We need a battery module for houses with solar panels or night tariffs. It stores the energy and feeds a separate 48 V inverter. Buyers start with one module and add another later, so two have to stack, with an inverter of up to 35 kg on top. It should hold at least 4.5 kWh and give 70 A continuously from full to empty. The inverter accepts 40 to 60 V and talks CAN or RS485. Plan on 10,000 a year, as a mid-priced product.

It stands against a wall, in a utility room or outside under the eaves, so it must be silent and meet IP65. Keep each module within 600 mm wide, 270 deep and 600 high including anything you lift it by, and under 60 kg. Two people carry it, but on stairs one of them may hold the whole weight for a moment. The fitter connects our existing cables: angled 120 A plugs for 6 mm pins, 8-pin M12 data plugs that stand 32 mm off their socket, and an M6 earth ring. He must be able to cut the module off by hand, and the owner should see the charge from the front. Our wall panel, which takes M4 screws, will steady the stack. Service staff must be able to change the fuse and the electronics without unstacking; they have arm's room at both sides and none behind.

We're a sheet-metal shop with an electronics bench. Moulded parts come from a partner whose tools stop at half a metre, and final assembly has hand tools and one hoist.

---

**What the inverter and the stairs decide**

The inverter's window sets the string. Lithium iron phosphate cells run from 2.5 to 3.65 V. Fifteen in series would fall to 37.5 V when empty, below the inverter's 40 V. Sixteen give 40 to 58.4 V, and with 100 Ah cells 16 x 3.2 x 100 = 5.12 kWh. I rate the power path at 80 A.

The cells weigh 16 x 1.95 = 31.2 kg, over half of what I may use, so I budget 54 kg for the module, or 530 N. Either handle may see all of that. Twice as much would be 1,060 N, but a module may weigh 60 kg, so I proof each handle at 2 x 60 x 9.81 = 1,177 N. The lower module carries another module and the inverter: (54 + 35) x 9.81 = 873 N. I design its top for 1,000 N.

**Where sixteen cells fit**

A cell is 160 x 50 x 116 mm and takes 51.4 mm of row with its foam pad. One row of sixteen would be 822 mm long, too much for any side. Two rows of eight, one above the other with poles up, would fit, but the lower poles would lie under the upper row, out of service's reach. So I stand two rows upright, side by side, with poles and vents to the front. Every cell joint then faces the person who opens the module.

That also decides the opening. A top lid would be trapped under the next module, so the whole front comes off. The rows lie against the back, the management board and fuse sit on a tray in front of them, and the 60 mm deep front cover gives the electronics their room.

**Keeping the fitter outside the seal**

I could seal the whole 540 mm width, but then every cable connection on site would open the seal. Instead a sealed case 466 mm wide sits off centre between two side channels that may get wet. The left one is 51.5 mm wide inside, enough for the 32 mm data plugs, behind a hinged door. The right one is about 20 mm.

The case is welded from 1.5 mm DC01: a folded shell for top, back and floor, two flat walls and a front frame. The walls lie against the shell's cut edges, so the tolerance of a bend does not open a seam. At this volume, dies for blanks and small folded pieces pay, and they suit our trade. A moulded front cover would be 540 mm wide, beyond the partner's tools, so it is drawn from 1.2 mm steel. Its foam gasket is squeezed from 5 to 3.5 mm, 30%, with steel spacers as stops.

Eight stainless screws hold the cover from behind, all in the side channels, where a key reaches them with the module against the wall. The loosened cover hangs on two pins and lifts off by 2.5 mm, inside the 3 mm gap below the next module's cover.

**Lifting and stacking**

Handles sunk into the sides would need more than the 20 mm of the right channel, so they stand on top, 39 mm high. The next module's floor is 41 mm above its soles and clears the handles by 2 mm. A flat 28 x 2 mm strip would see about 755 MPa at 1,177 N, so each handle is a strip with a folded channel welded on. A beam and a doubler under the top lead the pull into the side walls. Alone and hinged at its ends, the beam would yield at 1,177 N, so it must be calculated together with the top sheet before release. The point midway between the handles lies 70 mm right of the module's middle and the cells' centre only 44, so the left handle takes 60 to 65% of a shared lift.

Two cones on the top, 3.5 mm high, enter funnels in two feet of the module above. Two columns stiffen the left wall, which has a large opening. Two brackets on top take the wall panel.

**Holding the cells**

Cells swell with age. I allow 10 kN on the ends of a row, an assumption to be tested. Extruded 6061-T6 end plates, 8 mm thick in the middle and 113 high, see a bending moment of about 216 N·m; over a section modulus of 1,205 mm³ that is 180 MPa against a yield of 240. Steel side plates tie them. The posts on these plates carry the tray and have holes for the hoist. Pilot pins lead each row home, and four long M6 bolts, tightened from the front, hold it.

Aluminium bars, 25 x 2 mm, are laser welded to the poles: 80 / 50 = 1.6 A/mm². Moulded carriers insulate them. These are 430 mm long, inside the partner's limit.

**Switching and isolating**

A contactor would click and draw coil power all day. I use six charge and six discharge transistors of 2 milliohms. Each carries 80 / 6 = 13.3 A and loses about 0.36 W cold, which a finned sink takes without a fan. If the cells had to absorb the module's whole 80 W for a 75-minute discharge, that is 360 kJ into 31 kg, or about 12 K.

The resistance of cells, joints and leads limits a short circuit to about 4 kA, an estimate. The bought breaker and strip fuse both break 10 kA. The breaker is the hand isolator. It lies behind the left door, and flush screws there would call for a screwdriver first, so the door's three M4 screws have knurled knobs, 16 mm across and 10 mm proud. It sits with the four power sockets on a panel that unbolts outward from the left wall, so it can be changed with the rows in place. The socket bars stay live from other modules when it is off, so they have their own moulded cover.

If a cell vents, a bought M40 relief valve in the right wall lifts 6 mm and opens π x 32 x 6 = 603 mm², against 361 for a cell's vent. It blows into the right channel, away from the breaker. Areas don't give the pressure in the case, though; that needs a sum and a trial with a venting cell.

**Order of building**

The case is welded and coated, then gets its feet, data ports and valve. Rows are stacked, pressed, tied, wired and covered on the bench, then hoisted in and bolted. The connector panel arrives complete. Tray, board and leads follow with the string still open; then the fuse, and the row link that closes the string; the sensing leads are plugged after it. The front cover, side covers, brackets and handles finish it.

**Check against the brief**

- Energy: met, 5.12 kWh nominal against 4.5.
- Voltage and current: met at the top, 58.4 V against 60, and by design 80 A against 70; the temperature rise is to be tested. Open at the bottom: leads and transistors take a little from the cells' 40 V, so the board must cut off above 2.5 V a cell.
- Size: met as drawn, about 550 x 241 x 529 mm over knobs, screw heads, button and handles, against 600 x 270 x 600. Larger handles will add to the height, to be checked again.
- Mass: 54 kg budgeted. My piece-by-piece estimate is nearer 57 kg with wire. Either is under 60, to be weighed, but the larger handles and what follows them have yet to be added.
- One person holding it: missed with thick gloves, and the strength is to be tested at 1,177 N. The hand opening is 92 x 26 mm, tight for thick gloves; the low handle is the price of a low stack, but a grip that slips on stairs drops the module. The handles must grow until a thick glove fits, to be found by trial; each millimetre of height adds two to the module, and 600 - 529 leaves 71. The case floor, feet and covers have to follow, and the strip's longer legs must be worked out for a slanted pull.
- Stack load: designed for 1,000 N against 873, or about 900 if the module weighs 57 kg; to be tested.
- Inverter on top: missed for one with low feet. The inverter needs feet taller than the 39 mm handles. Not every inverter has them, so a folded stand that clears the handles and bears over the side walls must come with the module. Its height follows from the larger handles; its sheet and its hold on module and inverter have still to be worked out. It loads the lower module too: with a module of 60 kg, 1,000 / 9.81 - 60 - 35 leaves it just under 7 kg.
- Stability: a stack of two tips at an estimated 9 degrees without the wall panel, and sooner under an inverter, so the panel is compulsory, and its brackets must be sized for a push.
- IP65: to be tested. The top and bottom runs of the gasket have no screws between the corners, and I expect the squeeze to drop to about 26% there. A lip stiffens the lower run.
- Frost: open. These cells mustn't be charged below 0 °C and have no heater; the board must block it, and the buyer has to say if that will do.
- Silent: met, no fan; only the hand-operated breaker snaps.
- Earth and data: connections met, with an M6 stud, M12 sockets and wires for CAN and RS485; the data link is to be tested with the inverter. Power cables: to be tried with the real plugs, which have 24 mm between the socket's nose and the door; if they don't fit, the door must move out.
- Charge display: met, by five lamps in front.
- Isolation: met. The breaker is thrown by hand, and the three screws of the door before it are undone by hand too.
- Service in the stack: possible from front and sides, but the front and right covers have only 0.5 mm to spare when lifted, less the paint. To be tried on coated parts; if they bind, the new feet must widen the gap. Missed for the sensing boards: they are soldered to live tabs, nine each, and must get screws or plugs there.
- Volume and shop: the processes suit 10,000 a year, and the moulded parts stay under half a metre. The cell rows need a press and a laser welder before final assembly. Cost: not costed; the mid price stays open until parts and labour are added up.

One more weak spot is the small rounds where the end plates' flanges begin. They may yield locally at full swelling, so a clamped row needs a load test.

The model below doesn't yet have the larger handles, the detachable sensing tabs or the inverter's stand. The first two hold up its release; the stand is a separate piece, due by the first delivery.

design.py (build123d, millimetres) builds the pieces and their assembly, and ends with product, the parts list, where each made piece names the folder of its shop programs. Its other words: bodies: what moves as one, the first standing still; joins: how the copies of a body hold; joints: a tree, each at 0 in the pose drawn; after: joints that move first; holds_by: the pair that keeps a setting, or hand, or load; stops: copies that meet at the end of a range; order: each copy with the way it comes from, and how far; show: about six seconds of the product at work; set: formed after fitting; comes_out: pulls right out; slings: cloth or cord fast to two bodies; carries: the load of its use; yearly: how many are made in a year; spec: the ratings, loads, sizes and flows of such a product; tools: tool points with their payload; harnesses: wires and cables with their ends, holds and runs, cut to length. Part 1 of 4:

FILE: design.py
"""Stackable home battery module: sixteen LFP cells in series, 51.2 V, 100 Ah, IP65."""

import math
from itertools import pairwise

from build123d import *


# ---- Envelope
WIDTH, HEIGHT, DEPTH = 540, 490, 240
FRONT, BACK = -DEPTH / 2, DEPTH / 2
SHEET = 1.5  # case and side covers; also their inside bend radius
RELIEF, RELIEF_L = 2, 6  # width of a bend relief, and its length in the case's back
SKIN_LOW = 3  # lower edge of all covers
SKIN_H, SKIN_MID = HEIGHT - SKIN_LOW, (HEIGHT + SKIN_LOW) / 2

# ---- Fasteners, by thread size
PITCH = {3: 0.5, 4: 0.7, 5: 0.8, 6: 1, 8: 1.25}
CLEAR = {3: 3.4, 4: 4.5, 5: 5.5, 6: 6.6, 8: 9}
CLINCH_HOLE = {3: 4.2, 4: 5.4, 5: 6.4, 6: 8.7}
CLINCH_BODY = {3: (6.3, 1.5), 4: (7.9, 2), 5: (8.7, 2), 6: (11, 4)}  # across, high
CLINCH_SHANK, BLIND_SHANK, CLINCH_BITE = 0.9, 1.4, 0.08  # the serrated shank bites into the hole
BLIND_DEPTH = {3: 6, 4: 7, 5: 8.5}  # thread beyond the sheet
BLIND_WALL, BLIND_END = 0.9, 1.5
PAN_HEAD = {2.9: (5.5, 2.4), 3: (5.6, 2.4), 4: (8, 3.1), 5: (9.5, 3.7)}  # across, high
CAP_HEAD = {3: (5.5, 2.5), 4: (7, 3), 6: (10, 5)}  # across, key
FLANGE_HEAD = {4: (7, 10, 4.5), 5: (8, 11.8, 5), 6: (10, 14.2, 6)}  # flats, flange, high
FLANGE_RIM = 1
HEX_NUT = {3: (5.5, 2.4), 4: (7, 3.2), 6: (10, 5.2), 8: (13, 6.8)}  # flats, high
LOCK_COLLAR = (5.2, 4.4, 1.6)  # of an M3 nylon-insert nut: across at its foot and top, high
HEX_HEAD = {6: (10, 4)}  # flats, high
CONICAL_WASHER = {6: (6.4, 14, 1.5), 8: (8.4, 18, 2)}  # DIN 6796: bore, across, thick; they keep some of their cone, but are drawn flat
CONICAL_FREE = {6: 2, 8: 2.6}  # high before tightening
PLAIN_WASHER = {6: (6.4, 12, 1.6)}  # bore, across, thick
WELD_COLLAR, WELD_FLANGE = 1.5, 1  # a weld stud's flange: wider than its shank by, and thick
POST_D, POST_H, POST_THREAD = 5, 16, 6  # a weld stud that is tapped M3
POST_HOLE = 3.6  # for its screw, as it may stand 0.3 off its place
RIVET_D, RIVET_HEAD, RIVET_BULB = 3.2, (6.5, 1.2), (4.6, 3)  # heads: across, high
SEAL, SEAL_FREE = 1, 1.25  # flat seals under the fittings, squeezed and free

# ---- Front cover and display
COVER_T, COVER_DEEP = 1.2, 60
RIM_STEP = 0.4  # the cover frame lies on the pan's rim and leaves a step for the weld
SILL_L, SILL_H = 450, 30  # a lip on the cover frame keeps the gasket's lower run tight between the corner screws
COVER_FLAT, COVER_SWEEP = 400, 21  # the side bands fall back from the flat middle
CREASE_R, CORNER_R, EDGE_R = 20, 6, 3.6
RIM_Y = FRONT + COVER_DEEP
WINDOW_W, WINDOW_H, WINDOW_T, WINDOW_Z = 36, 120, 1, 379
RECESS_DEEP, RECESS_SLOPE, RECESS_PLAY = 1.5, 4, 0.5
LAMP_W, LAMP_H, LAMP_R, LAMP_GAP = 4.5, 9, 1, 0.1
LAMP_PITCH, LAMP_TOP, LAMP_COUNT = 13, 43, 5
LAMPS = [(0, LAMP_TOP - k * LAMP_PITCH) for k in range(LAMP_COUNT)]  # from the window's middle
STATUS_AT, STATUS_D = (0, LAMP_TOP - LAMP_COUNT * LAMP_PITCH), 6
BUTTON_AT, BUTTON_D, BUTTON_TRAVEL, BUTTON_DEEP, BUTTON_PINS = (0, -42), 12, 1.5, 18, 5
BEZEL_D, BEZEL_H, KEY_D, KEY_DEEP, KEY_BORE = 14, 1, 10.4, 1.5, 10.6
BUTTON_THREAD, BUTTON_PITCH, BUTTON_NUT, BUTTON_BASE, BUTTON_PIN_D, BUTTON_PIN_L = 12, 0.75, (14, 3), 10, 1, 3.5
GUIDE_W, GUIDE_H, GUIDE_T, GUIDE_R, GUIDE_Y, PIPE_D, PIPE_L = 18, 88, 1.5, 3, 11, 3, 12.5
BUTTON_HOLE, BUTTON_HOLE_BARE = BUTTON_D + 0.2, BUTTON_D + 0.4  # in the window, and in the steel before its coat
BUTTON_SEAL, BUTTON_SEAL_FREE = 0.4, 0.5
LAMP_SLOT = (8, 76, 1.5)  # one opening in the steel for all lamps
DISPLAY_W, DISPLAY_H, BOARD_T, BOARD_R, BOARD_HOLE = 40, 112, 1.6, 3, 3.2
DISPLAY_POSTS = [(x, y) for x in (-14, 14) for y in (-24, 40)]
BUTTON_PIN_HOLE = 1.3

# ---- Case
CASE_X, CASE_W = 16, 466  # off centre, so that the left cable channel is the wide one
CASE_LEFT, CASE_RIGHT = CASE_X - CASE_W / 2, CASE_X + CASE_W / 2
INNER_LEFT, INNER_RIGHT = CASE_LEFT + SHEET, CASE_RIGHT - SHEET  # the walls lie on the cut edges of top and floor
TENON_W, TENON_Z, TENON_PLAY = 12, (110, 400), 0.15  # on the walls' front edges, to locate the frame
CASE_FLOOR = 41  # clears the handles of a module below
CASE_BACK = BACK - SHEET
GASKET_GAP, GASKET_FREE, GASKET_W, GASKET_TOP, GASKET_OUTER_R, GASKET_INNER_R = 3.5, 5, 16, HEIGHT - 2, 8, 3
FRAME_Y = RIM_Y + GASKET_GAP  # sealing face of the case
TUB_Y = FRAME_Y + SHEET
CEILING = HEIGHT - SHEET
OPENING_TOP, OPENING_R = HEIGHT - 14.5, 2
HAUNCH_R = 20  # the frame's upper corners carry a load on the top into the walls
FRAME_HALF, FRAME_LOW = WIDTH / 2 - SHEET - 0.5, CASE_FLOOR - GASKET_W - 4
FRAME_LEDGE = 14  # folded back over the left channel
TAB_W, TAB_L = 20, 19  # carry the nuts of the side screws
WING_LEFT, WING_RIGHT = -259, 258  # the back runs on behind both channels
LID_SCREWS = [(x, z) for x in (CASE_LEFT - GASKET_W / 2, CASE_RIGHT + GASKET_W / 2) for z in (35, 177, 319, 461)]  # all in the side channels
DRIVER_HOLE = 10  # in the wings, in line with the lid screws
LID_PINS = [(CASE_X + s * (CASE_W / 2 + 11), 435) for s in (-1, 1)]  # the unscrewed cover hangs on them
LID_PIN, LID_PIN_HEAD, LID_PIN_THREAD, LID_PIN_KEY = (4, 10), (7, 3), 7, 2  # an M3 shoulder screw: across, long
KEYHOLE_D, KEYHOLE_SEAT, HANG_LIFT = 7.6, 4.3, 2.5  # the covers lift off within the gap under a module above
SPACER_D, SPACER_BORE = 7, 4.3
TUB_MID, TUB_FLAT = 30, 170  # front to back, over the flat of top and floor
FOOT_IN, FOOT_OFF = 14, 50  # from a wall's outer face, and from the middle of its rail
FOOT_L, FOOT_W, FOOT_H, FOOT_R, FOOT_WALL, FOOT_ROOT_R = 66, 24, 7, 6, 2.4, 0.7
FOOT_BOSS, FOOT_BORE, FOOT_SEAT, FOOT_SCREWS = 14.5, 9.8, 3.4, [(0, -21), (0, 21)]  # the screw heads nearly fill their bores
BASE_LAP = 17  # of a base rail on its wall
LOCATORS = [(CASE_X + s * (CASE_W / 2 - FOOT_IN), TUB_MID - s * FOOT_OFF) for s in (-1, 1)]  # enter two feet of the module above
LOCATOR_D, LOCATOR_H = 5, 3.5
FUNNEL_MOUTH, FUNNEL_THROAT, FUNNEL_DEEP = 16.5, 8.2, 2.2  # in a foot's sole
PEGS, PEG_D, PEG_H = [(234, 83), (-32, 107)], 4, 0.8  # half-sheared, to locate the handle doubler and the welding jig
TOP_BEAM_W, DOUBLER_W, STIFFENER_H, STIFFENER_T = 52, 62, 13, 2  # channels under the handles
TOP_BEAM_L, NUT_ROOM = CASE_W - 2 * SHEET - DOUBLER_W, CLINCH_BODY[5][0] + 0.8
TIE_STUD, SENSOR_STUD, BOND_STUD = (-135, -42), (0, -40), (-165, -34)
TIE_TURN, PAD_TURNS = 135, (0, 90, 0, 0, 0)
TIE_BASE, TIE_OFF, TIE_END, TIE_W, TIE_R, TIE_PAD = 2, 14, 6, 11, 2, 19
TIE_SADDLE, TIE_SADDLE_L, TIE_SADDLE_W, TIE_SLOT = 6, 5, 9, (5.4, 2.2)  # slot: wide, high
LID_TIES, BACK_TIES = [(70, 455), (-130, 455)], [(-180, z) for z in (170, 300, 430)]  # self-adhesive mounts, x and z
SENSOR_L, SENSOR_D, SENSOR_POT, SENSOR_RING, SENSOR_HOLE = 18, 3.6, 11, 8, 4.3  # a thermistor in a ring lug
TOP_STUDS = [TIE_STUD, SENSOR_STUD, BOND_STUD]
COVER_BOND = (-78, 455)  # x, z
SPADE_W, SPADE_L, SPADE_OFF, SPADE_EYE = 6.3, 10, 7.5, (4.3, 8)  # a bent push-on tab, DIN 46244; eye: hole, across
BOND_BASE, RING_T = HEX_NUT[4][1], 0.8  # a plain nut, and the bonding wire's ring terminal on it
COLUMN_W, COLUMN_DEEP, COLUMN_PLAY, COLUMN_Y = 22, 14, 0.5, (-43, 103)  # the play is at each end
BEAM_L, BEAM_CROWN, BEAM_H, BEAM_BRIM, BEAM_OUT = 392, 73, 12, 14, 6.5  # a beam ends this far beyond the cells

# ---- Side covers
SIDE_SCREW_Y, SIDE_SCREW_Z = -47, (69, 269, 469)
SIDE_SCREW_HEAD, SIDE_SCREW_K, SIDE_SCREW_L, SIDE_SINK, SIDE_HOLE = 7.5, 2.2, 8, 8, 5.8
SIDE_SCREW_PROUD = SIDE_SCREW_K - (SIDE_SINK - 4) / 2
DOOR_KNOB_D, DOOR_KNOB_H = 16, 10  # on the door's screws, which are turned by hand
DOOR_RETURN, SIDE_RETURN, SIDE_SEAM = 8, 25, 1.2
HOOK_W, HOOK_L, HOOK_ROOT, HOOK_STEP, HOOK_Z = 16, 14, 7.5, 3.8, (80, 430)  # lanced tabs that take the right wing with its coat
CRADLE_L, CRADLE_H, CRADLE_LIP, CRADLE_PLAY = 8.5, 8, (2.5, 2), 0.2  # on the wing, under each tab; lip: wide, high
FINGER_DEEP, FINGER_H, FINGER_R, FINGER_Z = 22, 44, 10, 370  # a notch in the door's front edge
HINGE_L, HINGE_LEAF, HINGE_T, HINGE_KNUCKLE, HINGE_PIN = 40, 20, 1.1, 4.6, 2.4
HINGE_HOLES, HINGE_HOLE = [(11.3, -12), (11.3, 12)], 3.3  # from the pin, along the pin
HINGE_GAP, HINGE_END_PLAY, HINGE_PIN_PLAY, HINGE_NOTCH = 0.2, 0.1, 0.06, HINGE_L + 2
DOOR_SWING = 180  # in use the wall behind stops the door first, so the hinges are never levered
HINGE_Z = (80, 460)
HINGE_X, HINGE_Y = -WIDTH / 2 + SHEET + HINGE_KNUCKLE / 2, CASE_BACK - SHEET - HINGE_KNUCKLE / 2

# ---- Handles, brackets and service port
HANDLE_L, HANDLE_W, HANDLE_H, HANDLE_T, HANDLE_R = 96, 28, 28, 2, 1.6
HANDLE_FOOT, HANDLE_BOLTS = 14, 111
GRIP_H, GRIP_LIP, GRIP_T = 11, 6, 1.2
HANDLES = [Pos(-63, 48, HEIGHT), Pos(202, 23, HEIGHT) * Rot(0, 0, 90)]
BRACKET_L, BRACKET_H, BRACKET_FOOT, BRACKET_LIP, BRACKET_T, BRACKET_R = 88, 26, 19, 7, 2, 1.6
BRACKET_SCREWS = [(12, -35), (12, 35)]
BRACKET_HOLES, BRACKET_SLOTS, BRACKET_SLOT_L, BRACKET_HOLE_Z = (-32, -2), (-20, 36), 8, 15.5  # for the wall panel
BRACKETS = [Pos(-145, 71, HEIGHT), Pos(103, 12, HEIGHT)]
PORT_AT, TETHER_TURN = (-161, 96), 215
DATA_D, DATA_PITCH, DATA_FLANGE, DATA_SHOULDER, DATA_NOSE, DATA_REAR = 20, 1.5, 27, 4, 14, 20  # RJ45 in an M20 barrel
DATA_THREAD, DATA_TAIL_D, DATA_SEAL_D, DATA_NUT = 10, 17, 26, (24, 5)
JACK_W, JACK_LOW, JACK_HIGH, JACK_DEEP, JACK_LATCH_W, JACK_LATCH_LOW = 11.9, -2.5, 4.4, 13, 6.2, -5.5  # IEC 60603-7
CAP_D, CAP_LOW, CAP_TOP, CAP_NECK, CAP_KNOB, CAP_R = 24, 6, 20, 25, 28, 1.5
CAP_NECK_D, CAP_PIN_D, CAP_KNOB_D, CAP_KNOB_T = 7, 4, 6, 1
CAP_BORE, CAP_ROOF = 16, 2.5
FLUTE_D, FLUTE_DEEP, FLUTE_L, FLUTE_COUNT = 2.4, 0.6, 12, 16
TETHER_T, TETHER_W, TETHER_REACH, TETHER_BENDS = 1.8, 3, 28, (2.5, 16.5)
TETHER_EYES, TETHER_PLAY = (25, 9.5), 0.2

# ---- Moulded covers over live metal
GUARD_T, GUARD_R, GUARD_EAR, GUARD_EAR_R, GUARD_ROOT_R = 1.6, 3.5, 9, 2.5, 0.8

# ---- Connector wall behind the door; places are y, z
PANEL_Y, PANEL_Z, PANEL_W, PANEL_H, PANEL_R = 30, 309, 128, 296, 7  # a bolted panel carries the breaker and the power sockets
PANEL_LAP, PANEL_GAP, PANEL_GASKET_FREE = 14, 2, 3
PANEL_SCREWS = [(PANEL_Y + u * (PANEL_W - PANEL_LAP) / 2, PANEL_Z + v * (PANEL_H - PANEL_LAP) / 6) for u in (-1, 0, 1) for v in (-3, -1, 1, 3) if u or abs(v) == 3]
BREAKER_AT = (PANEL_Y, 235)
BREAKER_POLE, BREAKER_H, BREAKER_SHOULDER, BREAKER_DEEP, BREAKER_NOSE = 27, 85, 44, 68, 45  # modular device, DIN 43880
BREAKER_GAP, BREAKER_MOUTH, BREAKER_CAGE, TOGGLE_PIVOT, TOGGLE_SWING = 2, 24, 16, 64, 60
BREAKER_HEEL, CLAW_GAP, CLAW_PLAY = 5, 32, 0.2
CAGE_W, CAGE_H, CAGE_INSET, CAGE_BACK, CAGE_WAY_W, CAGE_WAY_H = 15, 14, 2, 1, 11, 5
CAGE_SCREW_IN, CAGE_SCREW_D, CAGE_SCREW_TOP, CAGE_SCREW_WELL = 9, 7, 37, 8
TOGGLE_HUB, TOGGLE_W, TOGGLE_T, TOGGLE_ARM, TOGGLE_BAR, TOGGLE_BAR_L, TOGGLE_SLOT, TOGGLE_PLAY = 12, 10, 4, 14, 6, 44, 18, 0.2
RAIL_W, RAIL_H, RAIL_TROUGH, RAIL_T, RAIL_R, RAIL_SCREWS = 35, 7.5, 27, 1, 0.8, 25  # hat rail, IEC 60715
RAIL_FACE = SHEET + BREAKER_GAP + BREAKER_SHOULDER  # behind the panel's outer face
SADDLE_W, SADDLE_H, SADDLE_FOOT, SADDLE_HOLE = 58, 50, 17, 6.6  # the holes clear the weld studs' flanges
SADDLE_STUDS = [(x, y) for x in (-40, 40) for y in (-14, 14)]
HOOD_FLANGE, HOOD_W, HOOD_H, HOOD_DEEP, HOOD_WALL, FLAP_DEEP, FLAP_PIVOT = 84, 66, 60, 24, 2.5, 14, 35
HOOD_FLANGE_R, HOOD_R, HOOD_LUG_OFF, HOOD_LUG_W, HOOD_LUG_END, HOOD_LUG_H = 6, 2, 21, 6, 39, 23
FLAP_KNUCKLE, FLAP_PIN, FLAP_PLAY, FLAP_TAB_W, FLAP_TAB_L, FLAP_TAB_T, FLAP_TAB_Z = 7, 3, 0.2, 20, 7, 3, 26
HOOD_SCREWS = [(x, y) for x in (-36, 36) for y in (-36, 36)]
FITTING_FLANGE, FITTING_STOP = 4, 6  # on hood and power sockets: the flange, and its collars that limit the squeeze
HOOD_SEAL_FREE = 1.5
SOCKET_OFF, SOCKET_Z = 24, (385, 425)  # angled plugs point down from the lower sockets and up from the upper ones
SOCKETS = [(PANEL_Y + s * SOCKET_OFF, z) for s in (-1, 1) for z in SOCKET_Z]  # negative pair, positive pair
SOCKET_FLANGE, SOCKET_BARREL, SOCKET_BORE, SOCKET_NOSE = 32, 18, 11.5, 24
SOCKET_FLANGE_R, SOCKET_COLLAR = 4, (21, 13, 16)  # collar: across, from, to
SOCKET_KEY_H, PLUS_KEYS, MINUS_KEYS = 1.2, (4, [0]), (1.6, [-50, 50])  # wide, and at these angles: neither plug enters the other pole
CONTACT_D, CONTACT_SHOULDER, CONTACT_PROUD, CONTACT_THREAD, CONTACT_PIN, CONTACT_TIP = 13, 4, 2, 12, 6, 19
BLANK_T, BLANK_IN, BLANK_SQUEEZE, BLANK_TAB = 2, 4.5, 0.4, (2, 10, 9)
SOCKET_SCREWS = [(x, y) for x in (-12, 12) for y in (-12, 12)]
SOCKET_BAR_W, SOCKET_BAR_T, TONGUE_W, TONGUE_IN, TONGUE_OUT = 20, 3, 10, 13, 5
SOCKET_REAR = RAIL_FACE - BREAKER_MOUTH - SOCKET_BAR_T / 2
SOCKET_COVER_AT, SOCKET_COVER_W, SOCKET_COVER_L, SOCKET_COVER_H, SOCKET_COVER_R = (PANEL_Y, 359), 74, 158, 17, 5
SOCKET_COVER_SCREWS = [(-44, 0), (44, 0)]
TONGUE_WAY, DIVIDER_T = (14, 9), 1.2  # the way out of the cover, wide and high; the wall between plus and minus
LINK_SOCKETS = [(PANEL_Y + s * 15, 120) for s in (-1, 1)]  # M12, A-coded, IEC 61076-2-101; their sealed angled plugs stand 32 high
M12_D, M12_PITCH, M12_DEEP, M12_CORE, M12_CORE_IN, M12_KEYWAY, M12_INSERT, M12_LIP = 12, 1, 9, 8.2, 0.5, 0.9, 10, 1
M12_PIN, M12_PIN_CIRCLE, M12_PINS = 0.8, 5.5, 8  # one of them in the middle
M12_BARREL, M12_BARREL_PITCH, M12_TAIL, M12_FLANGE, M12_FACE, M12_NUT = 16, 1.5, 14, 20, 5, (19, 3)
M12_CAP_D, M12_CAP_H, M12_CAP_THREAD, M12_CAP_BORE, M12_CAP_SLOT = 15, 4, 6, 9, 1.6
EARTH_AT, EARTH_WASHER = (-25, 120), PLAIN_WASHER[6][2]
GLAND_PLAY = 0.3

# ---- Relief valve in the right wall: it breathes through a membrane, and lifts to blow vent gas into the side channel
VALVE_AT, VALVE_D, VALVE_PITCH, VALVE_THREAD, VALVE_BORE, VALVE_LIFT = (45, 250), 40, 1.5, 9, 32, 6
VALVE_HEX, VALVE_NUT, VALVE_CAP, VALVE_SEAL_D = (46, 5), (46, 6), (42, 6), 45  # across, high
VALVE_STEM, VALVE_STEM_PLAY, VALVE_HUB, VALVE_WEB, VALVE_COLLAR_T = 5, 0.3, 9, 2, 2
VALVE_SLIT, VALVE_SLITS = (6, 6, 1.2), 8

# ---- Cell row: X across, Y along the stack, Z from the cells' bottom to their poles
CELL_L, CELL_T, CELL_H, CELL_R, POLE_OFF, POLE_D, POLE_H = 160, 50, 116, 2, 48.5, 16, 2.6
VENT_L, VENT_W, VENT_DEEP = 26, 16, 1
CELL_COUNT, CELL_VOLTS = 8, 3.2
PAD, PAD_FREE, PAD_INSET = 1.4, 2, 2
CELL_PITCH = CELL_T + PAD
CELL_Y = [(k - (CELL_COUNT - 1) / 2) * CELL_PITCH for k in range(CELL_COUNT)]
PAD_Y = [(k - CELL_COUNT / 2) * CELL_PITCH for k in range(CELL_COUNT + 1)]
LINER, END_LINER, LINER_R, END_LINER_L, BASE_LINER_W = 1, 0.5, 2, CELL_L - 6, CELL_L + 3
ROW_HALF = PAD_Y[-1] + PAD / 2 + END_LINER  # to the end plates
END_T, END_TIP, END_CROWN, END_HIGH, END_R = 8, 4, 80, 112, 1  # thick over the crown and at the tips; it bears 10 kN of swelling
END_FLANGE, END_FLANGE_T, END_INSIDE = 36, 2.5, CELL_L / 2 + 2 * LINER
PILLAR_W, PILLAR_L, PILLAR_BORE = 13, 12, 7  # at each corner of a row, for its bolt
ROW_BOLT_AT, ROW_BOLT_L = (END_INSIDE + PILLAR_W / 2, -4), 120
END_SCREWS, END_THREAD, END_DRILLED = [(-12, END_T / 2), (12, END_T / 2)], 9, 12  # M4, for the hold-down bar
CLAMP_STUDS = [(-25, z) for z in (24, 58, 92)]  # along the row from the plate, and Z
SIDE_X = END_INSIDE + END_FLANGE_T  # inner face of a side plate
PILOT_D, PILOT_L, PILOT_POINT, PILOT_PLAY = 5, 10, 1.8, 0.5  # pins in the beams lead each corner of a row home
PILOT_AT = (SIDE_X + PILOT_PLAY + PILOT_D / 2, -PILLAR_L - PILOT_PLAY - PILOT_D / 2)
SIDE_T, SIDE_LOW, SIDE_HIGH, SIDE_INSET, SIDE_CORNER = 1.5, 10, 106, PILLAR_L + 2, 4
BEAD_L, BEAD_W, BEAD_H, BEAD_OFF = 150, 10, SIDE_X - CELL_L / 2 - LINER, 84
BEADS, SIDE_WINDOW = [(s * BEAD_OFF, z) for s in (-1, 1) for z in (32, 84)], (144, 24, 6)
LUG_W, LUG_OUT, LUG_HOLE, STAGGER = 22, 19.5, 10.5, 12  # posts of neighbouring rows pass each other
POST_OFF, POST_TOP = 60, 146
LIFT_HOLE, LIFT_Z = 10, 130  # in each post, for the hoist that lowers the row into the case
BAR_Z = CELL_H + POLE_H
BAR_W, BAR_T, BAR_R, BAR_HUMP, BAR_CREST, SIGHT_HOLE = 25, 2, 2, 4, 6, 4
TERMINAL_X, TERMINAL_END, TERMINAL_STUD, TERMINAL_EAR = 69, 9, 15, (12, 17)  # ear: wide, and out from the pole
NEST_X, NEST_SEAT_X, NEST_H, NEST_PLAY = 52, 60, POLE_H + BAR_T - 0.3, 0.1  # two ribs and a seat take a terminal's torque and push
CARRIER_HALF, CARRIER_L, CARRIER_T, CARRIER_H, DRAFT = 81, 2 * ROW_HALF - 1, 2, 20, 1
BARRIER_T, BARRIER_H, BARRIER_X = 1.6, 11, (25, 63)
POLE_WINDOW, VENT_WINDOW, CUTOUT_R = POLE_D + 2, (VENT_L + 2, VENT_W + 6), 4
CARRIER_ROOT_R, BOSS_X, BOSS_Y = 0.6, 72, 197
CARRIER_BOSSES = [(x, y) for x in (-BOSS_X, BOSS_X) for y in (-BOSS_Y, 0, BOSS_Y)]
BOSS_D, BOSS_HOLE, BOSS_CORE, BOSS_CORE_H, PIN_DRAFT, SHUT_OFF_DRAFT = 6.5, 2.4, 3.6, 10.5, 0.6, 3
HOLD_L, HOLD_W, HOLD_T, HOLD_Z, HOLD_SPACER_D = 2 * (ROW_HALF + END_T), 44, 1.2, 124, 8
CARRIER_KEY = math.dist(*END_SCREWS) - HOLD_SPACER_D - 2 * NEST_PLAY  # a tongue between the spacers ties the carrier to each end plate
SENSE_POST, SENSE_W, SENSE_L = 6, 54, 2 * ROW_HALF - 6
SENSE_POSTS = [(0, y) for y in (-198, -144, 0, 144, 198)]
SENSE_VENT = (VENT_L - 6, VENT_W + 4)
SENSE_PLUG_Y, SENSE_PLUG = 160, (40, 13)  # the socket, and its opening in the row cover
SENSE_TOP = HOLD_Z + SENSE_POST + BOARD_T
TAP_X, TAP_FOOT, TAP_HEAD, TAP_W, TAP_T = 30, 16, 10, 7, 0.3
TAP_OFF, END_TAP_OFF = 14.5, 11
THERMISTOR_L, THERMISTOR_W, THERMISTOR_H = 12, 4, 3
ROW_COVER_T, NOTCH_X, LEAD_NOTCH, LINK_NOTCH = 1, 58, (-192, -105), (168, 192)  # the notches' Y, from and to
ROW_PITCH, PACK_X, PACK_Z = 192, 44, 259
PACK_Y = CASE_BACK - SHEET - BEAM_H - LINER
LINK_W, LINK_R, LINK_PLAY, SLEEVE_L, SLEEVE_T = 20, 3, 1.5, 28, 0.5
LINK_WAY = (LINK_W + 6, CARRIER_H - POLE_H - BAR_T + SLEEVE_T)  # through the carrier's rim: wide, deep
TERMINAL_COVER_W, TERMINAL_COVER_H, TERMINAL_COVER_R = 88, 52, 4
TERMINAL_COVER_SCREWS = [(s * (ROW_PITCH / 2 - BOSS_X), -BOSS_Y) for s in (-1, 1)]

# ---- Management tray: X right, Y up, from the middle of the two rows
TRAY_HALF, TRAY_LOW, TRAY_HIGH, TRAY_T, TRAY_LIP = 200, -88, 130, 1.2, 8
TRAY_SCREWS = [(row * ROW_PITCH / 2 + s * (SIDE_X + LUG_HOLE), y + s * STAGGER) for row in (-1, 1) for s in (-1, 1) for y in (-POST_OFF, POST_OFF)]
TIE_BRIDGES = [(-60, -30, 0), (-185, -30, 0), (100, -62, 0), (-156, 85, 90), (-185, -63, 0), (-174, 85, 90)]  # x, y, turn
BRIDGE_L, BRIDGE_W, BRIDGE_H = 20, 5, 3.5
BMS_AT, BMS_W, BMS_H, BMS_T, BMS_POST = (26, 57), 280, 130, 2, 10
BMS_POSTS = [(x, y) for x in (-133, -2, 133) for y in (-58, 58)]
BANK_AT, FET_OFF, FET_PITCH, FET_COUNT, FET_H = (52, 10), 15.5, 13.5, 6, 4.4  # two rows of TO-263, drains facing
FET_L, FET_W, FET_TAB, FET_LEG, FET_LEG_OFF = 9, 10, (5.8, 10, 1.3), (9.4, 1, 0.5), 2.54  # tab and legs: reach, wide, thick
BOARD_BAR_W, BOARD_BAR_T, BOARD_BAR_L, BOARD_BAR_END, DRAIN_BAR_L = 16, 2, 110, 10, 80
BOARD_STUDS = [(16, -50), (118, -50)]  # to the breaker, from the cells
SINK_L, SINK_BASE, SINK_H, SINK_GAP, SINK_SPACER_D = 98, 5, 21, 6, 6
FIN_T, FIN_PITCH, FIN_COUNT, FIN_ROOT_R, FIN_TIP_R = 1.5, 7, 9, 1, 0.5
SINK_SCREWS = [(x, y) for x in (-17.5, 17.5) for y in (-44, 44)]
THERMAL_PAD = (12, 80, 2)
FUSE_AT, FUSE_STUDS, FUSE_BLADE = (-84, -63), 50.8, 1.8  # strip fuse, M8
FUSE_END, FUSE_W, FUSE_R, FUSE_HOLE, FUSE_BODY = 9, 16, 3, 8.7, (26, 19, 10.8)
HOLDER_L, HOLDER_W, HOLDER_T, HOLDER_H, HOLDER_SCREWS, TOWER_D, HOLDER_ROOT_R = 106, 28, 2.5, 15, 92, 22, 0.8
HOLDER_RIB_T, HOLDER_RIB_H, HOLDER_RIB_OFF, HOLDER_LOBE, HOLDER_LOBE_R = 1.8, 6, 5, 11, 2
FUSE_COVER_Z, FUSE_COVER_H = 12, 23.5
FUSE_COVER_SCREWS = [(0, -20), (0, 20)]
FUSE_LUG_TURNS, FUSE_LUG_WAY = (180, -45), (14, 15.5)  # the way out of the cover: wide, high
FUSE_SEAT, STUD_FLATS, STUD_BODY, STUD_EDGE, STUD_GROOVE = 16, 14, 9, 0.6, (11, 3, 6)  # groove: across, from, to
STUD_CORNERS = STUD_FLATS / math.cos(math.radians(30))
STUD_D, STUD_THREAD, STUD_POINT, STUD_RELIEF, STUD_RELIEF_D = 8, 16, 0.8, 2.5, 6.4
LUG_PALM, LUG_L, LUG_NECK, LUG_BARREL, LUG_BORE, LUG_BORE_L, LUG_AXIS = 2.4, 30, 15, 9.4, 7, 13, 4.9  # for 25 mm2
LUG_FLAT, LUG_R, LUG_THROAT, LUG_EYE = 11, 4, (10.4, 8.4), {6: (6.4, 14), 8: (8.4, 16)}  # throat: wide, high; eye: hole, wide

# ---- Signal plugs: the nets from pin 1 on. Cn is the plus pole of cell n; C8B lies on the far side of the row link.
LEFT_TAPS = ["C8B", *(f"C{n}" for n in range(CELL_COUNT + 1, 2 * CELL_COUNT + 1))]
RIGHT_TAPS = [f"C{n}" for n in range(CELL_COUNT + 1)]
LEFT_PLUG = ["T3", "T4", "GND", *LEFT_TAPS, "B+"]
RIGHT_PLUG = ["T1", "T2", "GND", *RIGHT_TAPS]
DISPLAY_PLUG = ["+5V", "GND", "DATA", "CLOCK", "LATCH", "KEY"]
CASE_SENSOR_PLUG = ["T6", "GND"]
CAN_PINS = {4: "CAN_H", 5: "CAN_L", 6: "BUS_GND"}  # RJ45 pins as on low-voltage storage batteries; the board's plugs keep their numbers
DATA_PLUGS = [{**CAN_PINS, 7: "SERVICE_A", 8: "SERVICE_B"},
              *({3: address, **CAN_PINS, 7: "LINK_A", 8: "LINK_B"} for address in ("ADDRESS_IN", "ADDRESS_OUT"))]
DATA_PLUG_Y = (-10, -26, -42)  # on the BMS board's left edge

UP = (Align.CENTER, Align.CENTER, Align.MIN)
DOWN = (Align.CENTER, Align.CENTER, Align.MAX)
ONWARD = (Align.CENTER, Align.MIN, Align.CENTER)
CUT = Mode.SUBTRACT


# ======== Features that many pieces share

def span(x0, x1, y0, y1, r=0, mode=Mode.ADD):
    """A rectangle between its edges, in the open sketch."""
    with Locations(((x0 + x1) / 2, (y0 + y1) / 2)):
        if r:
            RectangleRounded(abs(x1 - x0), abs(y1 - y0), r, mode=mode)
        else:
            Rectangle(abs(x1 - x0), abs(y1 - y0), mode=mode)


def holes(places, d):
    """Round holes in the open sketch."""
    with Locations(*places):
        Circle(d / 2, mode=CUT)


def block(x0, x1, y0, y1, z0, z1, mode=Mode.ADD):
    """A box between its faces, in the open part."""
    with Locations(((x0 + x1) / 2, (y0 + y1) / 2, (z0 + z1) / 2)):
        Box(abs(x1 - x0), abs(y1 - y0), abs(z1 - z0), mode=mode)


def rod(d, z0, z1, places=((0, 0),), mode=Mode.ADD):
    """Upright cylinders or bores, in the open part."""
    with Locations(*[(x, y, (z0 + z1) / 2) for x, y in places]):
        Cylinder(d / 2, abs(z1 - z0), mode=mode)


def hexagon(flats, z0, z1, mode=Mode.ADD):
    """An upright hexagon or key socket, in the open part."""
    with BuildSketch(Plane.XY.offset(z0), mode=Mode.PRIVATE) as outline:
        RegularPolygon(flats / 2, 6, major_radius=False)
    extrude(outline.sketch, amount=z1 - z0, mode=mode)


def drafted(radius, length, angle=DRAFT):
    """The radius at the far end of a moulded pin or hole."""
    return radius - length * math.tan(math.radians(angle))


def around(centre, places):
    return [(centre[0] + x, centre[1] + y) for x, y in places]


def folded(points, t, r=None):
    """The section of a folded sheet: one face runs through the points, the metal lies on their left. r: the inside radius, or one for each bend."""
    radii = r if isinstance(r, tuple) else [r or t] * len(points)
    near = [Vector(*p) for p in points]
    ways = [(b - a).normalized() for a, b in pairwise(near)]
    lefts = [Vector(-w.Y, w.X) for w in ways]
    far = [p + (m + n) * (t / (1 + m.dot(n))) for p, m, n in zip(near, [lefts[0], *lefts], [*lefts, lefts[-1]])]
    with BuildSketch(mode=Mode.PRIVATE) as section:
        Polygon(*near, *far[::-1], align=None)
        for k, ((before, after), radius) in enumerate(zip(pairwise(ways), radii), 1):
            outer, inner = (near[k], far[k]) if before.cross(after).Z > 0 else (far[k], near[k])
            fillet(section.vertices().sort_by_distance(inner)[0], radius)
            fillet(section.vertices().sort_by_distance(outer)[0], radius + t)
    return section.sketch


def hat(inside, high, brim, t, r=None):
    """A hat section on y = 0, by its width and height inside."""
    x, edge = inside / 2, inside / 2 + t + brim
    return folded([(-edge, 0), (-x, 0), (-x, high), (x, high), (x, 0), (edge, 0)], t, r)


def channel(width, high, t):
    """A channel section with its back on y = 0, by its sizes outside."""
    x = width / 2
    return folded([(-x, high), (-x, 0), (x, 0), (x, high)], t)


def rib(face, length, width, high, t):
    """A pressed rib with walls at 45 degrees, which rises from a face of the open part."""
    with BuildPart(mode=Mode.PRIVATE) as form:
        with BuildSketch():
            RectangleRounded(length + 2 * high, width + 2 * high, width / 3 + high)
        extrude(amount=high, taper=45)
    add(face * form.part)
    add(face.offset(-t) * form.part, mode=CUT)


# ======== Case

def make_case_shell():
    inner, (lip_w, lip_h), tip = CASE_BACK - SHEET, CRADLE_LIP, WING_RIGHT + CRADLE_L
    with BuildPart() as shell:
        with BuildSketch(Plane.YZ.offset(INNER_LEFT)):
            add(folded([(TUB_Y, CASE_FLOOR), (CASE_BACK, CASE_FLOOR), (CASE_BACK, HEIGHT), (TUB_Y, HEIGHT)], SHEET))
        extrude(amount=INNER_RIGHT - INNER_LEFT)
        with BuildSketch(Plane.XZ.offset(-CASE_BACK)):  # wings, relieved at both bends
            span(WING_LEFT, INNER_LEFT - RELIEF, CASE_FLOOR, HEIGHT)
            span(INNER_RIGHT + RELIEF, WING_RIGHT, CASE_FLOOR, HEIGHT)
            span(WING_LEFT, WING_RIGHT, CASE_FLOOR + RELIEF_L, HEIGHT - RELIEF_L)
            with Locations(*[(tip, z - HOOK_W / 2 - CRADLE_PLAY) for z in HOOK_Z]):  # the side cover hangs in these
                Rectangle(CRADLE_L, CRADLE_H, align=(Align.MAX, Align.MAX))
                Rectangle(lip_w, lip_h, align=(Align.MAX, Align.MIN))
            holes(LID_SCREWS, DRIVER_HOLE)
        extrude(amount=SHEET)
        with BuildSketch(Plane.XZ.offset(-inner)):
            with Locations(*[(HINGE_X + u, z + v) for z in HINGE_Z for u, v in HINGE_HOLES]):
                Circle(HINGE_HOLE / 2)
        extrude(amount=-SHEET, mode=CUT)
        for z, mode in ((HEIGHT, Mode.ADD), (CEILING, CUT)):
            with Locations(*[(x, y, z) for x, y in LOCATORS]):
                Cone(LOCATOR_D / 2 + LOCATOR_H, LOCATOR_D / 2, LOCATOR_H, align=UP, mode=mode)
        for z, mode in ((CEILING, Mode.ADD), (HEIGHT, CUT)):
            rod(PEG_D, z - PEG_H, z, PEGS, mode)
        rod(CLINCH_HOLE[5], CEILING, HEIGHT, TOP_NUTS, CUT)
        rod(4, CEILING, HEIGHT, TOP_STUDS, CUT)
        rod(DATA_D + GLAND_PLAY, CEILING, HEIGHT, [PORT_AT], CUT)
    return shell.part


def wall_outline():
    """It covers the cut edges of top and floor. An ear enters each relief of the back, and two tenons enter the frame."""
    ear = RELIEF_L - TENON_PLAY
    with BuildSketch(mode=Mode.PRIVATE) as outline:
        span(TUB_Y, CASE_BACK, CASE_FLOOR, HEIGHT)
        fillet(outline.vertices().group_by(Axis.X)[-1], 2 * SHEET)
        span(CASE_BACK - SHEET, CASE_BACK, CASE_FLOOR + ear, HEIGHT - ear, mode=CUT)
        with Locations(*[(TUB_Y, z) for z in TENON_Z]):
            Rectangle(2 * SHEET, TENON_W)
    return outline.sketch


def panel_outline():
    """The connector panel's edge, in the open sketch."""
    with Locations((PANEL_Y, PANEL_Z)):
        RectangleRounded(PANEL_W, PANEL_H, PANEL_R)


def panel_opening():
    """The way through the wall for all that the panel carries, in the open sketch."""
    with Locations((PANEL_Y, PANEL_Z)):
        RectangleRounded(PANEL_W - 2 * PANEL_LAP, PANEL_H - 2 * PANEL_LAP, GASKET_INNER_R, mode=CUT)


def make_connector_wall():
    with BuildPart() as wall:
        with BuildSketch():
            add(wall_outline())
            panel_opening()
            holes(PANEL_SCREWS, CLINCH_HOLE[4])
            holes(LINK_SOCKETS, M12_BARREL + GLAND_PLAY)
        extrude(amount=SHEET)
    return wall.part


def make_connector_panel():
    """It comes off outward with the breaker, the power sockets and their bars."""
    with BuildPart() as panel:
        with BuildSketch():
            panel_outline()
            with Locations(BREAKER_AT):
                RectangleRounded(2 * BREAKER_POLE + 1, BREAKER_NOSE + 1, SHEET / 2, mode=CUT)
            holes(SOCKETS, SOCKET_BARREL + 0.5)
            holes(FITTING_SCREWS, CLINCH_HOLE[3])
            holes(PANEL_SCREWS, CLEAR[4])
        extrude(amount=SHEET)
    return panel.part


def make_panel_gasket():
    with BuildPart() as gasket:
        with BuildSketch():
            panel_outline()
            panel_opening()
            holes(PANEL_SCREWS, SPACER_D)
        extrude(amount=PANEL_GASKET_FREE / 2, both=True)
    return gasket.part


def make_right_wall():
    with BuildPart() as wall:
        with BuildSketch():
            add(wall_outline())
            holes([VALVE_AT], VALVE_D + GLAND_PLAY)
        extrude(amount=SHEET)
    return wall.part


def opening(top_radius):
    """The way into the case, through both frames."""
    with BuildSketch(mode=Mode.PRIVATE) as outline:
        span(INNER_LEFT, INNER_RIGHT, CASE_FLOOR + SHEET, OPENING_TOP)
        for level, radius in ((0, OPENING_R), (-1, top_radius)):
            fillet(outline.vertices().group_by(Axis.Y)[level], radius)
    return outline.sketch


def make_case_frame():
    """The sealing face lies on y = 0."""
    tab_x, ledge_end = WIDTH / 2 - SHEET, CASE_LEFT - RELIEF
    with BuildPart() as frame:
        with BuildSketch(Plane.XZ):
            span(-FRAME_HALF, FRAME_HALF, FRAME_LOW, HEIGHT)
            add(opening(HAUNCH_R), mode=CUT)
            span(-FRAME_HALF, CASE_LEFT, HEIGHT - 2 * RELIEF, HEIGHT, mode=CUT)
            with Locations(*[(s * tab_x, z) for s in (-1, 1) for z in SIDE_SCREW_Z]):
                Rectangle(4 * RELIEF, TAB_W + 2 * RELIEF, mode=CUT)
            with Locations(*[(x, z) for x in (INNER_LEFT, INNER_RIGHT) for z in TENON_Z]):
                Rectangle(2 * (SHEET + TENON_PLAY), TENON_W + 2 * TENON_PLAY, mode=CUT)
            holes(LID_SCREWS, CLEAR[4])
            holes(LID_PINS, KEYHOLE_SEAT)
            holes(around((0, HANG_LIFT), LID_PINS), KEYHOLE_D)
        extrude(amount=-SHEET)
        with BuildSketch(Plane.YZ.offset(-FRAME_HALF)):
            add(folded([(FRAME_LEDGE, HEIGHT), (0, HEIGHT), (0, HEIGHT - 2 * RELIEF)], SHEET))
        extrude(amount=ledge_end + FRAME_HALF)
        with BuildSketch(*[Plane.XY.offset(z) for z in SIDE_SCREW_Z]):
            add(folded([(tab_x - 2 * RELIEF, 0), (tab_x, 0), (tab_x, TAB_L)], SHEET))
            mirror(about=Plane.YZ)
        extrude(amount=TAB_W / 2, both=True)
        with BuildSketch(Plane.YZ):
            with Locations(*[(SIDE_SCREW_Y - FRAME_Y, z) for z in SIDE_SCREW_Z]):
                Circle(CLINCH_HOLE[4] / 2)
        extrude(amount=tab_x, both=True, mode=CUT)
    return frame.part


def make_mounting_beam():
    """Carries one end of both rows, whose cells end on y = 0."""
    inner, outer, high = BEAM_OUT - BEAM_CROWN + SHEET, BEAM_OUT - SHEET, BEAM_H - SHEET
    with BuildPart() as beam:
        with BuildSketch(Plane.YZ):
            add(folded([(inner - SHEET - BEAM_BRIM, 0), (inner, 0), (inner, high), (outer, high), (outer, 0)], SHEET))
        extrude(amount=BEAM_L / 2, both=True)
        rod(CLINCH_HOLE[6], 0, BEAM_H, BEAM_NUTS, CUT)
        rod(PILOT_D, 0, BEAM_H, BEAM_PILOTS, CUT)
    return beam.part


def make_support_column():
    with BuildPart() as column:
        with BuildSketch(Plane.XZ):
            add(channel(COLUMN_W, COLUMN_DEEP, SHEET))
        extrude(amount=(CEILING - CASE_FLOOR - SHEET) / 2 - COLUMN_PLAY, both=True)
    return column.part


def make_top_beam():
    """Leads the left handle's pull to the connector wall and the handle doubler. Its back lies on z = 0."""
    with BuildPart() as beam:
        with BuildSketch(Plane.YZ):
            add(channel(TOP_BEAM_W, STIFFENER_H, STIFFENER_T), rotation=180)
        extrude(amount=TOP_BEAM_L / 2, both=True)
        rod(NUT_ROOM, -STIFFENER_T, 0, seen_from(TOP_BEAM, TOP_NUTS), CUT)
    return beam.part


def make_handle_doubler():
    """Leads the right handle's pull into the right wall. Its back lies on z = 0."""
    with BuildPart() as doubler:
        with BuildSketch(Plane.XZ):
            add(channel(DOUBLER_W, STIFFENER_H, STIFFENER_T), rotation=180)
        extrude(amount=TUB_FLAT / 2, both=True)
        rod(NUT_ROOM, -STIFFENER_T, 0, seen_from(DOUBLER, TOP_NUTS), CUT)
        rod(PEG_D + 0.2, -STIFFENER_T, 0, seen_from(DOUBLER, PEGS[:1]), CUT)
    return doubler.part


def make_base_rail():
    """The long leg, at +x, laps a wall, and the floor stands on the short one. The sole's underside lies on z = 0."""
    x, floor = FOOT_IN + SHEET, CASE_FLOOR - FOOT_H
    with BuildPart() as rail:
        with BuildSketch(Plane.XZ):
            add(folded([(-x, floor), (-x, 0), (x, 0), (x, floor + BASE_LAP)], SHEET))
        extrude(amount=TUB_FLAT / 2, both=True)
        rod(CLINCH_HOLE[4], 0, SHEET, FOOT_NUTS, CUT)
    return rail.part


def make_foot():
    """The face on the rail lies on z = 0. The funnel in the sole takes a locator of the module below."""
    with BuildPart() as foot:
        with BuildSketch():
            RectangleRounded(FOOT_W, FOOT_L, FOOT_R)
        extrude(amount=FOOT_H, taper=DRAFT)
        fillet(foot.edges().group_by(Axis.Z)[-1], FOOT_WALL / 2)
        with BuildSketch():
            RectangleRounded(FOOT_W - 2 * FOOT_WALL, FOOT_L - 2 * FOOT_WALL, FOOT_R - FOOT_WALL)
        extrude(amount=FOOT_H - FOOT_WALL, taper=DRAFT, mode=CUT)
        with Locations((0, 0), *FOOT_SCREWS):
            Cone(drafted(FOOT_BOSS / 2, FOOT_H), FOOT_BOSS / 2, FOOT_H, align=UP)
        for places, bore, deep in (([(0, 0)], FUNNEL_THROAT, FOOT_H - FOOT_WALL), (FOOT_SCREWS, FOOT_BORE, FOOT_H - FOOT_SEAT)):
            with Locations(*[(x, y, FOOT_H) for x, y in places]):
                Cone(drafted(bore / 2, deep), bore / 2, deep, align=DOWN, mode=CUT)
        fillet(foot.edges().filter_by(Plane.XY).filter_by(lambda edge: edge.is_interior), FOOT_ROOT_R)
        with Locations((0, 0, FOOT_H)):
            Cone(drafted(FUNNEL_THROAT / 2, FUNNEL_DEEP), FUNNEL_MOUTH / 2, FUNNEL_DEEP, align=DOWN, mode=CUT)
        rod(CLEAR[4], 0, FOOT_SEAT, FOOT_SCREWS, CUT)
    return foot.part


# ======== Front cover and display: X right, Y up, Z to the front

def cover_body(inset=0, skirt=0):
    """The pan as a solid, inset from its outer face; its rim lies on the cover frame."""
    sweep = math.atan2(COVER_SWEEP, (WIDTH - COVER_FLAT) / 2)
    side, crease, face = WIDTH / 2 - inset, COVER_FLAT / 2 - inset * math.tan(sweep / 2), COVER_DEEP - inset
    rim, shoulder = SHEET - skirt, face - (side - crease) * math.tan(sweep)
    with BuildPart(mode=Mode.PRIVATE) as pan:
        with BuildSketch(Plane.XZ) as plan:
            Polygon((-side, rim), (side, rim), (side, shoulder), (crease, face), (-crease, face), (-side, shoulder), align=None)
            fillet(plan.vertices().group_by(Axis.Y)[-1], CREASE_R - inset)
        extrude(amount=SKIN_H / 2 - inset, both=True)
        fillet(pan.edges().filter_by(Axis.Z), CORNER_R - inset)
        crest = pan.edges().filter_by(lambda e: e.bounding_box().min.Z > 2 * SHEET)
        fillet(crest.filter_by(lambda e: abs(e.center().X) > side - CORNER_R or abs(e.center().Y) > SKIN_H / 2 - CORNER_R), EDGE_R - inset)
        for z, margin in ((face - RECESS_DEEP, RECESS_PLAY), (face, RECESS_PLAY + RECESS_SLOPE)):
            with BuildSketch(Plane.XY.offset(z)):
                with Locations((0, WINDOW_Z - SKIN_MID)):
                    SlotOverall(WINDOW_H + 2 * margin, WINDOW_W + 2 * margin, rotation=90)
        loft(ruled=True, mode=CUT)
    return pan.part


def make_front_cover():
    with BuildPart() as cover:
        add(cover_body())
        add(cover_body(COVER_T, 1), mode=CUT)
        with BuildSketch(Plane((0, WINDOW_Z - SKIN_MID, 0))):
            with Locations((0, GUIDE_Y)):
                RectangleRounded(*LAMP_SLOT)
            with Locations(BUTTON_AT):
                Circle(BUTTON_HOLE_BARE / 2)
        extrude(amount=COVER_DEEP, mode=CUT)
    return cover.part


def make_cover_frame():
    sill = CASE_FLOOR + SHEET
    with BuildPart() as frame:
        with BuildSketch():
            span(RIM_STEP - WIDTH / 2, WIDTH / 2 - RIM_STEP, SKIN_LOW + RIM_STEP, HEIGHT - RIM_STEP, CORNER_R - RIM_STEP)
            add(opening(OPENING_R), mode=CUT)
            holes(LID_SCREWS, CLINCH_HOLE[4])
            holes(LID_PINS, CLINCH_HOLE[3])
        extrude(amount=SHEET)
        with BuildSketch(Plane.YZ.offset(CASE_X)):
            add(folded([(sill, 0), (sill + 2 * RELIEF, 0), (sill + 2 * RELIEF, SILL_H)], SHEET))
        extrude(amount=SILL_L / 2, both=True)
    return frame.part

def make_cover_gasket():
    with BuildPart() as gasket:
        with BuildSketch():
            span(CASE_LEFT - GASKET_W, CASE_RIGHT + GASKET_W, CASE_FLOOR - GASKET_W, GASKET_TOP, GASKET_OUTER_R)
            span(CASE_LEFT, CASE_RIGHT, CASE_FLOOR, OPENING_TOP + 1, GASKET_INNER_R, CUT)
            holes(LID_SCREWS, SPACER_D)
            holes(LID_PINS, LID_PIN[0])
        extrude(amount=GASKET_FREE / 2, both=True)
    return gasket.part


def make_display_window():
    """Smoked sheet, unbroken over the lamps, which shine through it."""
    with BuildPart() as window:
        with BuildSketch():
            SlotOverall(WINDOW_H, WINDOW_W, rotation=90)
            holes([BUTTON_AT], BUTTON_HOLE)
        extrude(amount=WINDOW_T)
    return window.part


def make_light_guide():
    """Its plate is bonded behind the lamp slot; the tips end just behind the window."""
    with BuildPart() as guide:
        with BuildSketch():
            with Locations((0, GUIDE_Y)):
                RectangleRounded(GUIDE_W, GUIDE_H, GUIDE_R)
        extrude(amount=-GUIDE_T)
        with BuildSketch():
            with Locations(*LAMPS):
                RectangleRounded(LAMP_W, LAMP_H, LAMP_R)
            with Locations(STATUS_AT):
                Circle(STATUS_D / 2)
        extrude(amount=COVER_T - LAMP_GAP, taper=DRAFT)
        with Locations(*[(x, y, -GUIDE_T) for x, y in (*LAMPS, STATUS_AT)]):  # pipes down to the LEDs
            Cone(drafted(PIPE_D / 2, PIPE_L), PIPE_D / 2, PIPE_L, align=DOWN)
    return guide.part


def make_display_board():
    with BuildPart() as board:
        with BuildSketch():
            RectangleRounded(DISPLAY_W, DISPLAY_H, BOARD_R)
            holes(DISPLAY_POSTS, POST_HOLE)
            holes(around(BUTTON_AT, [(-BUTTON_PINS / 2, 0), (BUTTON_PINS / 2, 0)]), BUTTON_PIN_HOLE)
        extrude(amount=BOARD_T)
    return board.part


# ======== Side covers: the outer face lies on x = 0

def side_panel(back_return):
    """A left-hand panel with the return at the back."""
    with BuildPart(mode=Mode.PRIVATE) as panel:
        with BuildSketch(Plane.XY.offset(SKIN_LOW)):
            add(folded([(back_return, BACK), (0, BACK), (0, RIM_Y + SIDE_SEAM)], SHEET))
        extrude(amount=SKIN_H)
    return panel.part


def make_cable_door():
    with BuildPart() as door:
        add(side_panel(DOOR_RETURN))
        for z in HINGE_Z:  # the rear edge swings past the fixed leaves
            block(0, DOOR_RETURN, HINGE_Y - HINGE_KNUCKLE / 2, BACK, z - HINGE_NOTCH / 2, z + HINGE_NOTCH / 2, CUT)
        with BuildSketch(Plane.YZ):
            with Locations(*[(HINGE_Y - u, z + v) for z in HINGE_Z for u, v in HINGE_HOLES]):
                Circle(3 / 2)
            with Locations(*[(SIDE_SCREW_Y, z) for z in SIDE_SCREW_Z]):
                Circle(SIDE_HOLE / 2)
            with Locations((RIM_Y + SIDE_SEAM, FINGER_Z)):
                RectangleRounded(2 * FINGER_DEEP, FINGER_H, FINGER_R)
        extrude(amount=SHEET, mode=CUT)
    return door.part


def make_side_cover():
    knee = HOOK_ROOT + SHEET / 2 * math.tan(math.radians(45 / 2))
    tip = HOOK_ROOT + HOOK_L - HOOK_STEP * (math.sqrt(2) - 1)
    with BuildPart() as cover:
        add(side_panel(SIDE_RETURN))
        with Locations(*[Location((0, SIDE_SCREW_Y, z), (0, -90, 0)) for z in SIDE_SCREW_Z]):
            CounterSinkHole(SIDE_HOLE / 2, SIDE_SINK / 2, SHEET, counter_sink_angle=90)
        for z in HOOK_Z:
            block(HOOK_ROOT - RELIEF, HOOK_ROOT + HOOK_L, CASE_BACK, BACK, z - HOOK_W / 2, z + HOOK_W / 2, CUT)
        with BuildSketch(*[Plane.XY.offset(z) for z in HOOK_Z]):
            add(folded([(tip, BACK - HOOK_STEP), (knee + HOOK_STEP, BACK - HOOK_STEP), (knee, BACK), (HOOK_ROOT - RELIEF, BACK)], SHEET, SHEET / 2))
        extrude(amount=HOOK_W / 2, both=True)
        mirror(about=Plane.YZ, mode=Mode.REPLACE)
    return cover.part


# ======== Handles and brackets

def make_handle_bridge():
    with BuildPart() as bridge:
        with BuildSketch(Plane.XZ):
            add(hat(HANDLE_L - 2 * HANDLE_T, HANDLE_H - HANDLE_T, HANDLE_FOOT, HANDLE_T, HANDLE_R))
        extrude(amount=HANDLE_W / 2, both=True)
        rod(CLEAR[5], 0, HANDLE_T, [(s * HANDLE_BOLTS / 2, 0) for s in (-1, 1)], CUT)
    return bridge.part


def make_handle_grip():
    y = HANDLE_W / 2
    with BuildPart() as grip:
        with BuildSketch(Plane.YZ):
            add(folded([(GRIP_LIP - y, GRIP_H), (-y, GRIP_H), (-y, 0), (y, 0), (y, GRIP_H), (y - GRIP_LIP, GRIP_H)], GRIP_T))
        extrude(amount=HANDLE_L / 2, both=True)
    return grip.part


def make_top_bracket():
    with BuildPart() as bracket:
        with BuildSketch(Plane.XZ):
            add(folded([(BRACKET_LIP, BRACKET_H), (0, BRACKET_H), (0, 0), (BRACKET_FOOT, 0)], BRACKET_T, BRACKET_R))
        extrude(amount=BRACKET_L / 2, both=True)
        rod(CLEAR[5], 0, BRACKET_T, BRACKET_SCREWS, CUT)
        with BuildSketch(Plane.YZ):
            with Locations(*[(y, BRACKET_HOLE_Z) for y in BRACKET_HOLES]):
                Circle(CLEAR[4] / 2)
            with Locations(*[(y, BRACKET_HOLE_Z) for y in BRACKET_SLOTS]):
                SlotOverall(BRACKET_SLOT_L, CLEAR[4], rotation=90)
        extrude(amount=BRACKET_T, mode=CUT)
    return bracket.part


# ======== Breaker mount and socket bars

def make_breaker_bracket():
    inside = RAIL_FACE + RAIL_H - SHEET
    with BuildPart() as bracket:
        with BuildSketch(Plane.XZ):
            add(hat(SADDLE_W, inside, SADDLE_FOOT, SHEET))
        extrude(amount=SADDLE_H / 2, both=True)
        rod(SADDLE_HOLE, 0, SHEET, SADDLE_STUDS, CUT)
        rod(CLEAR[4], inside, inside + SHEET, [(s * RAIL_SCREWS / 2, 0) for s in (-1, 1)], CUT)
    return bracket.part
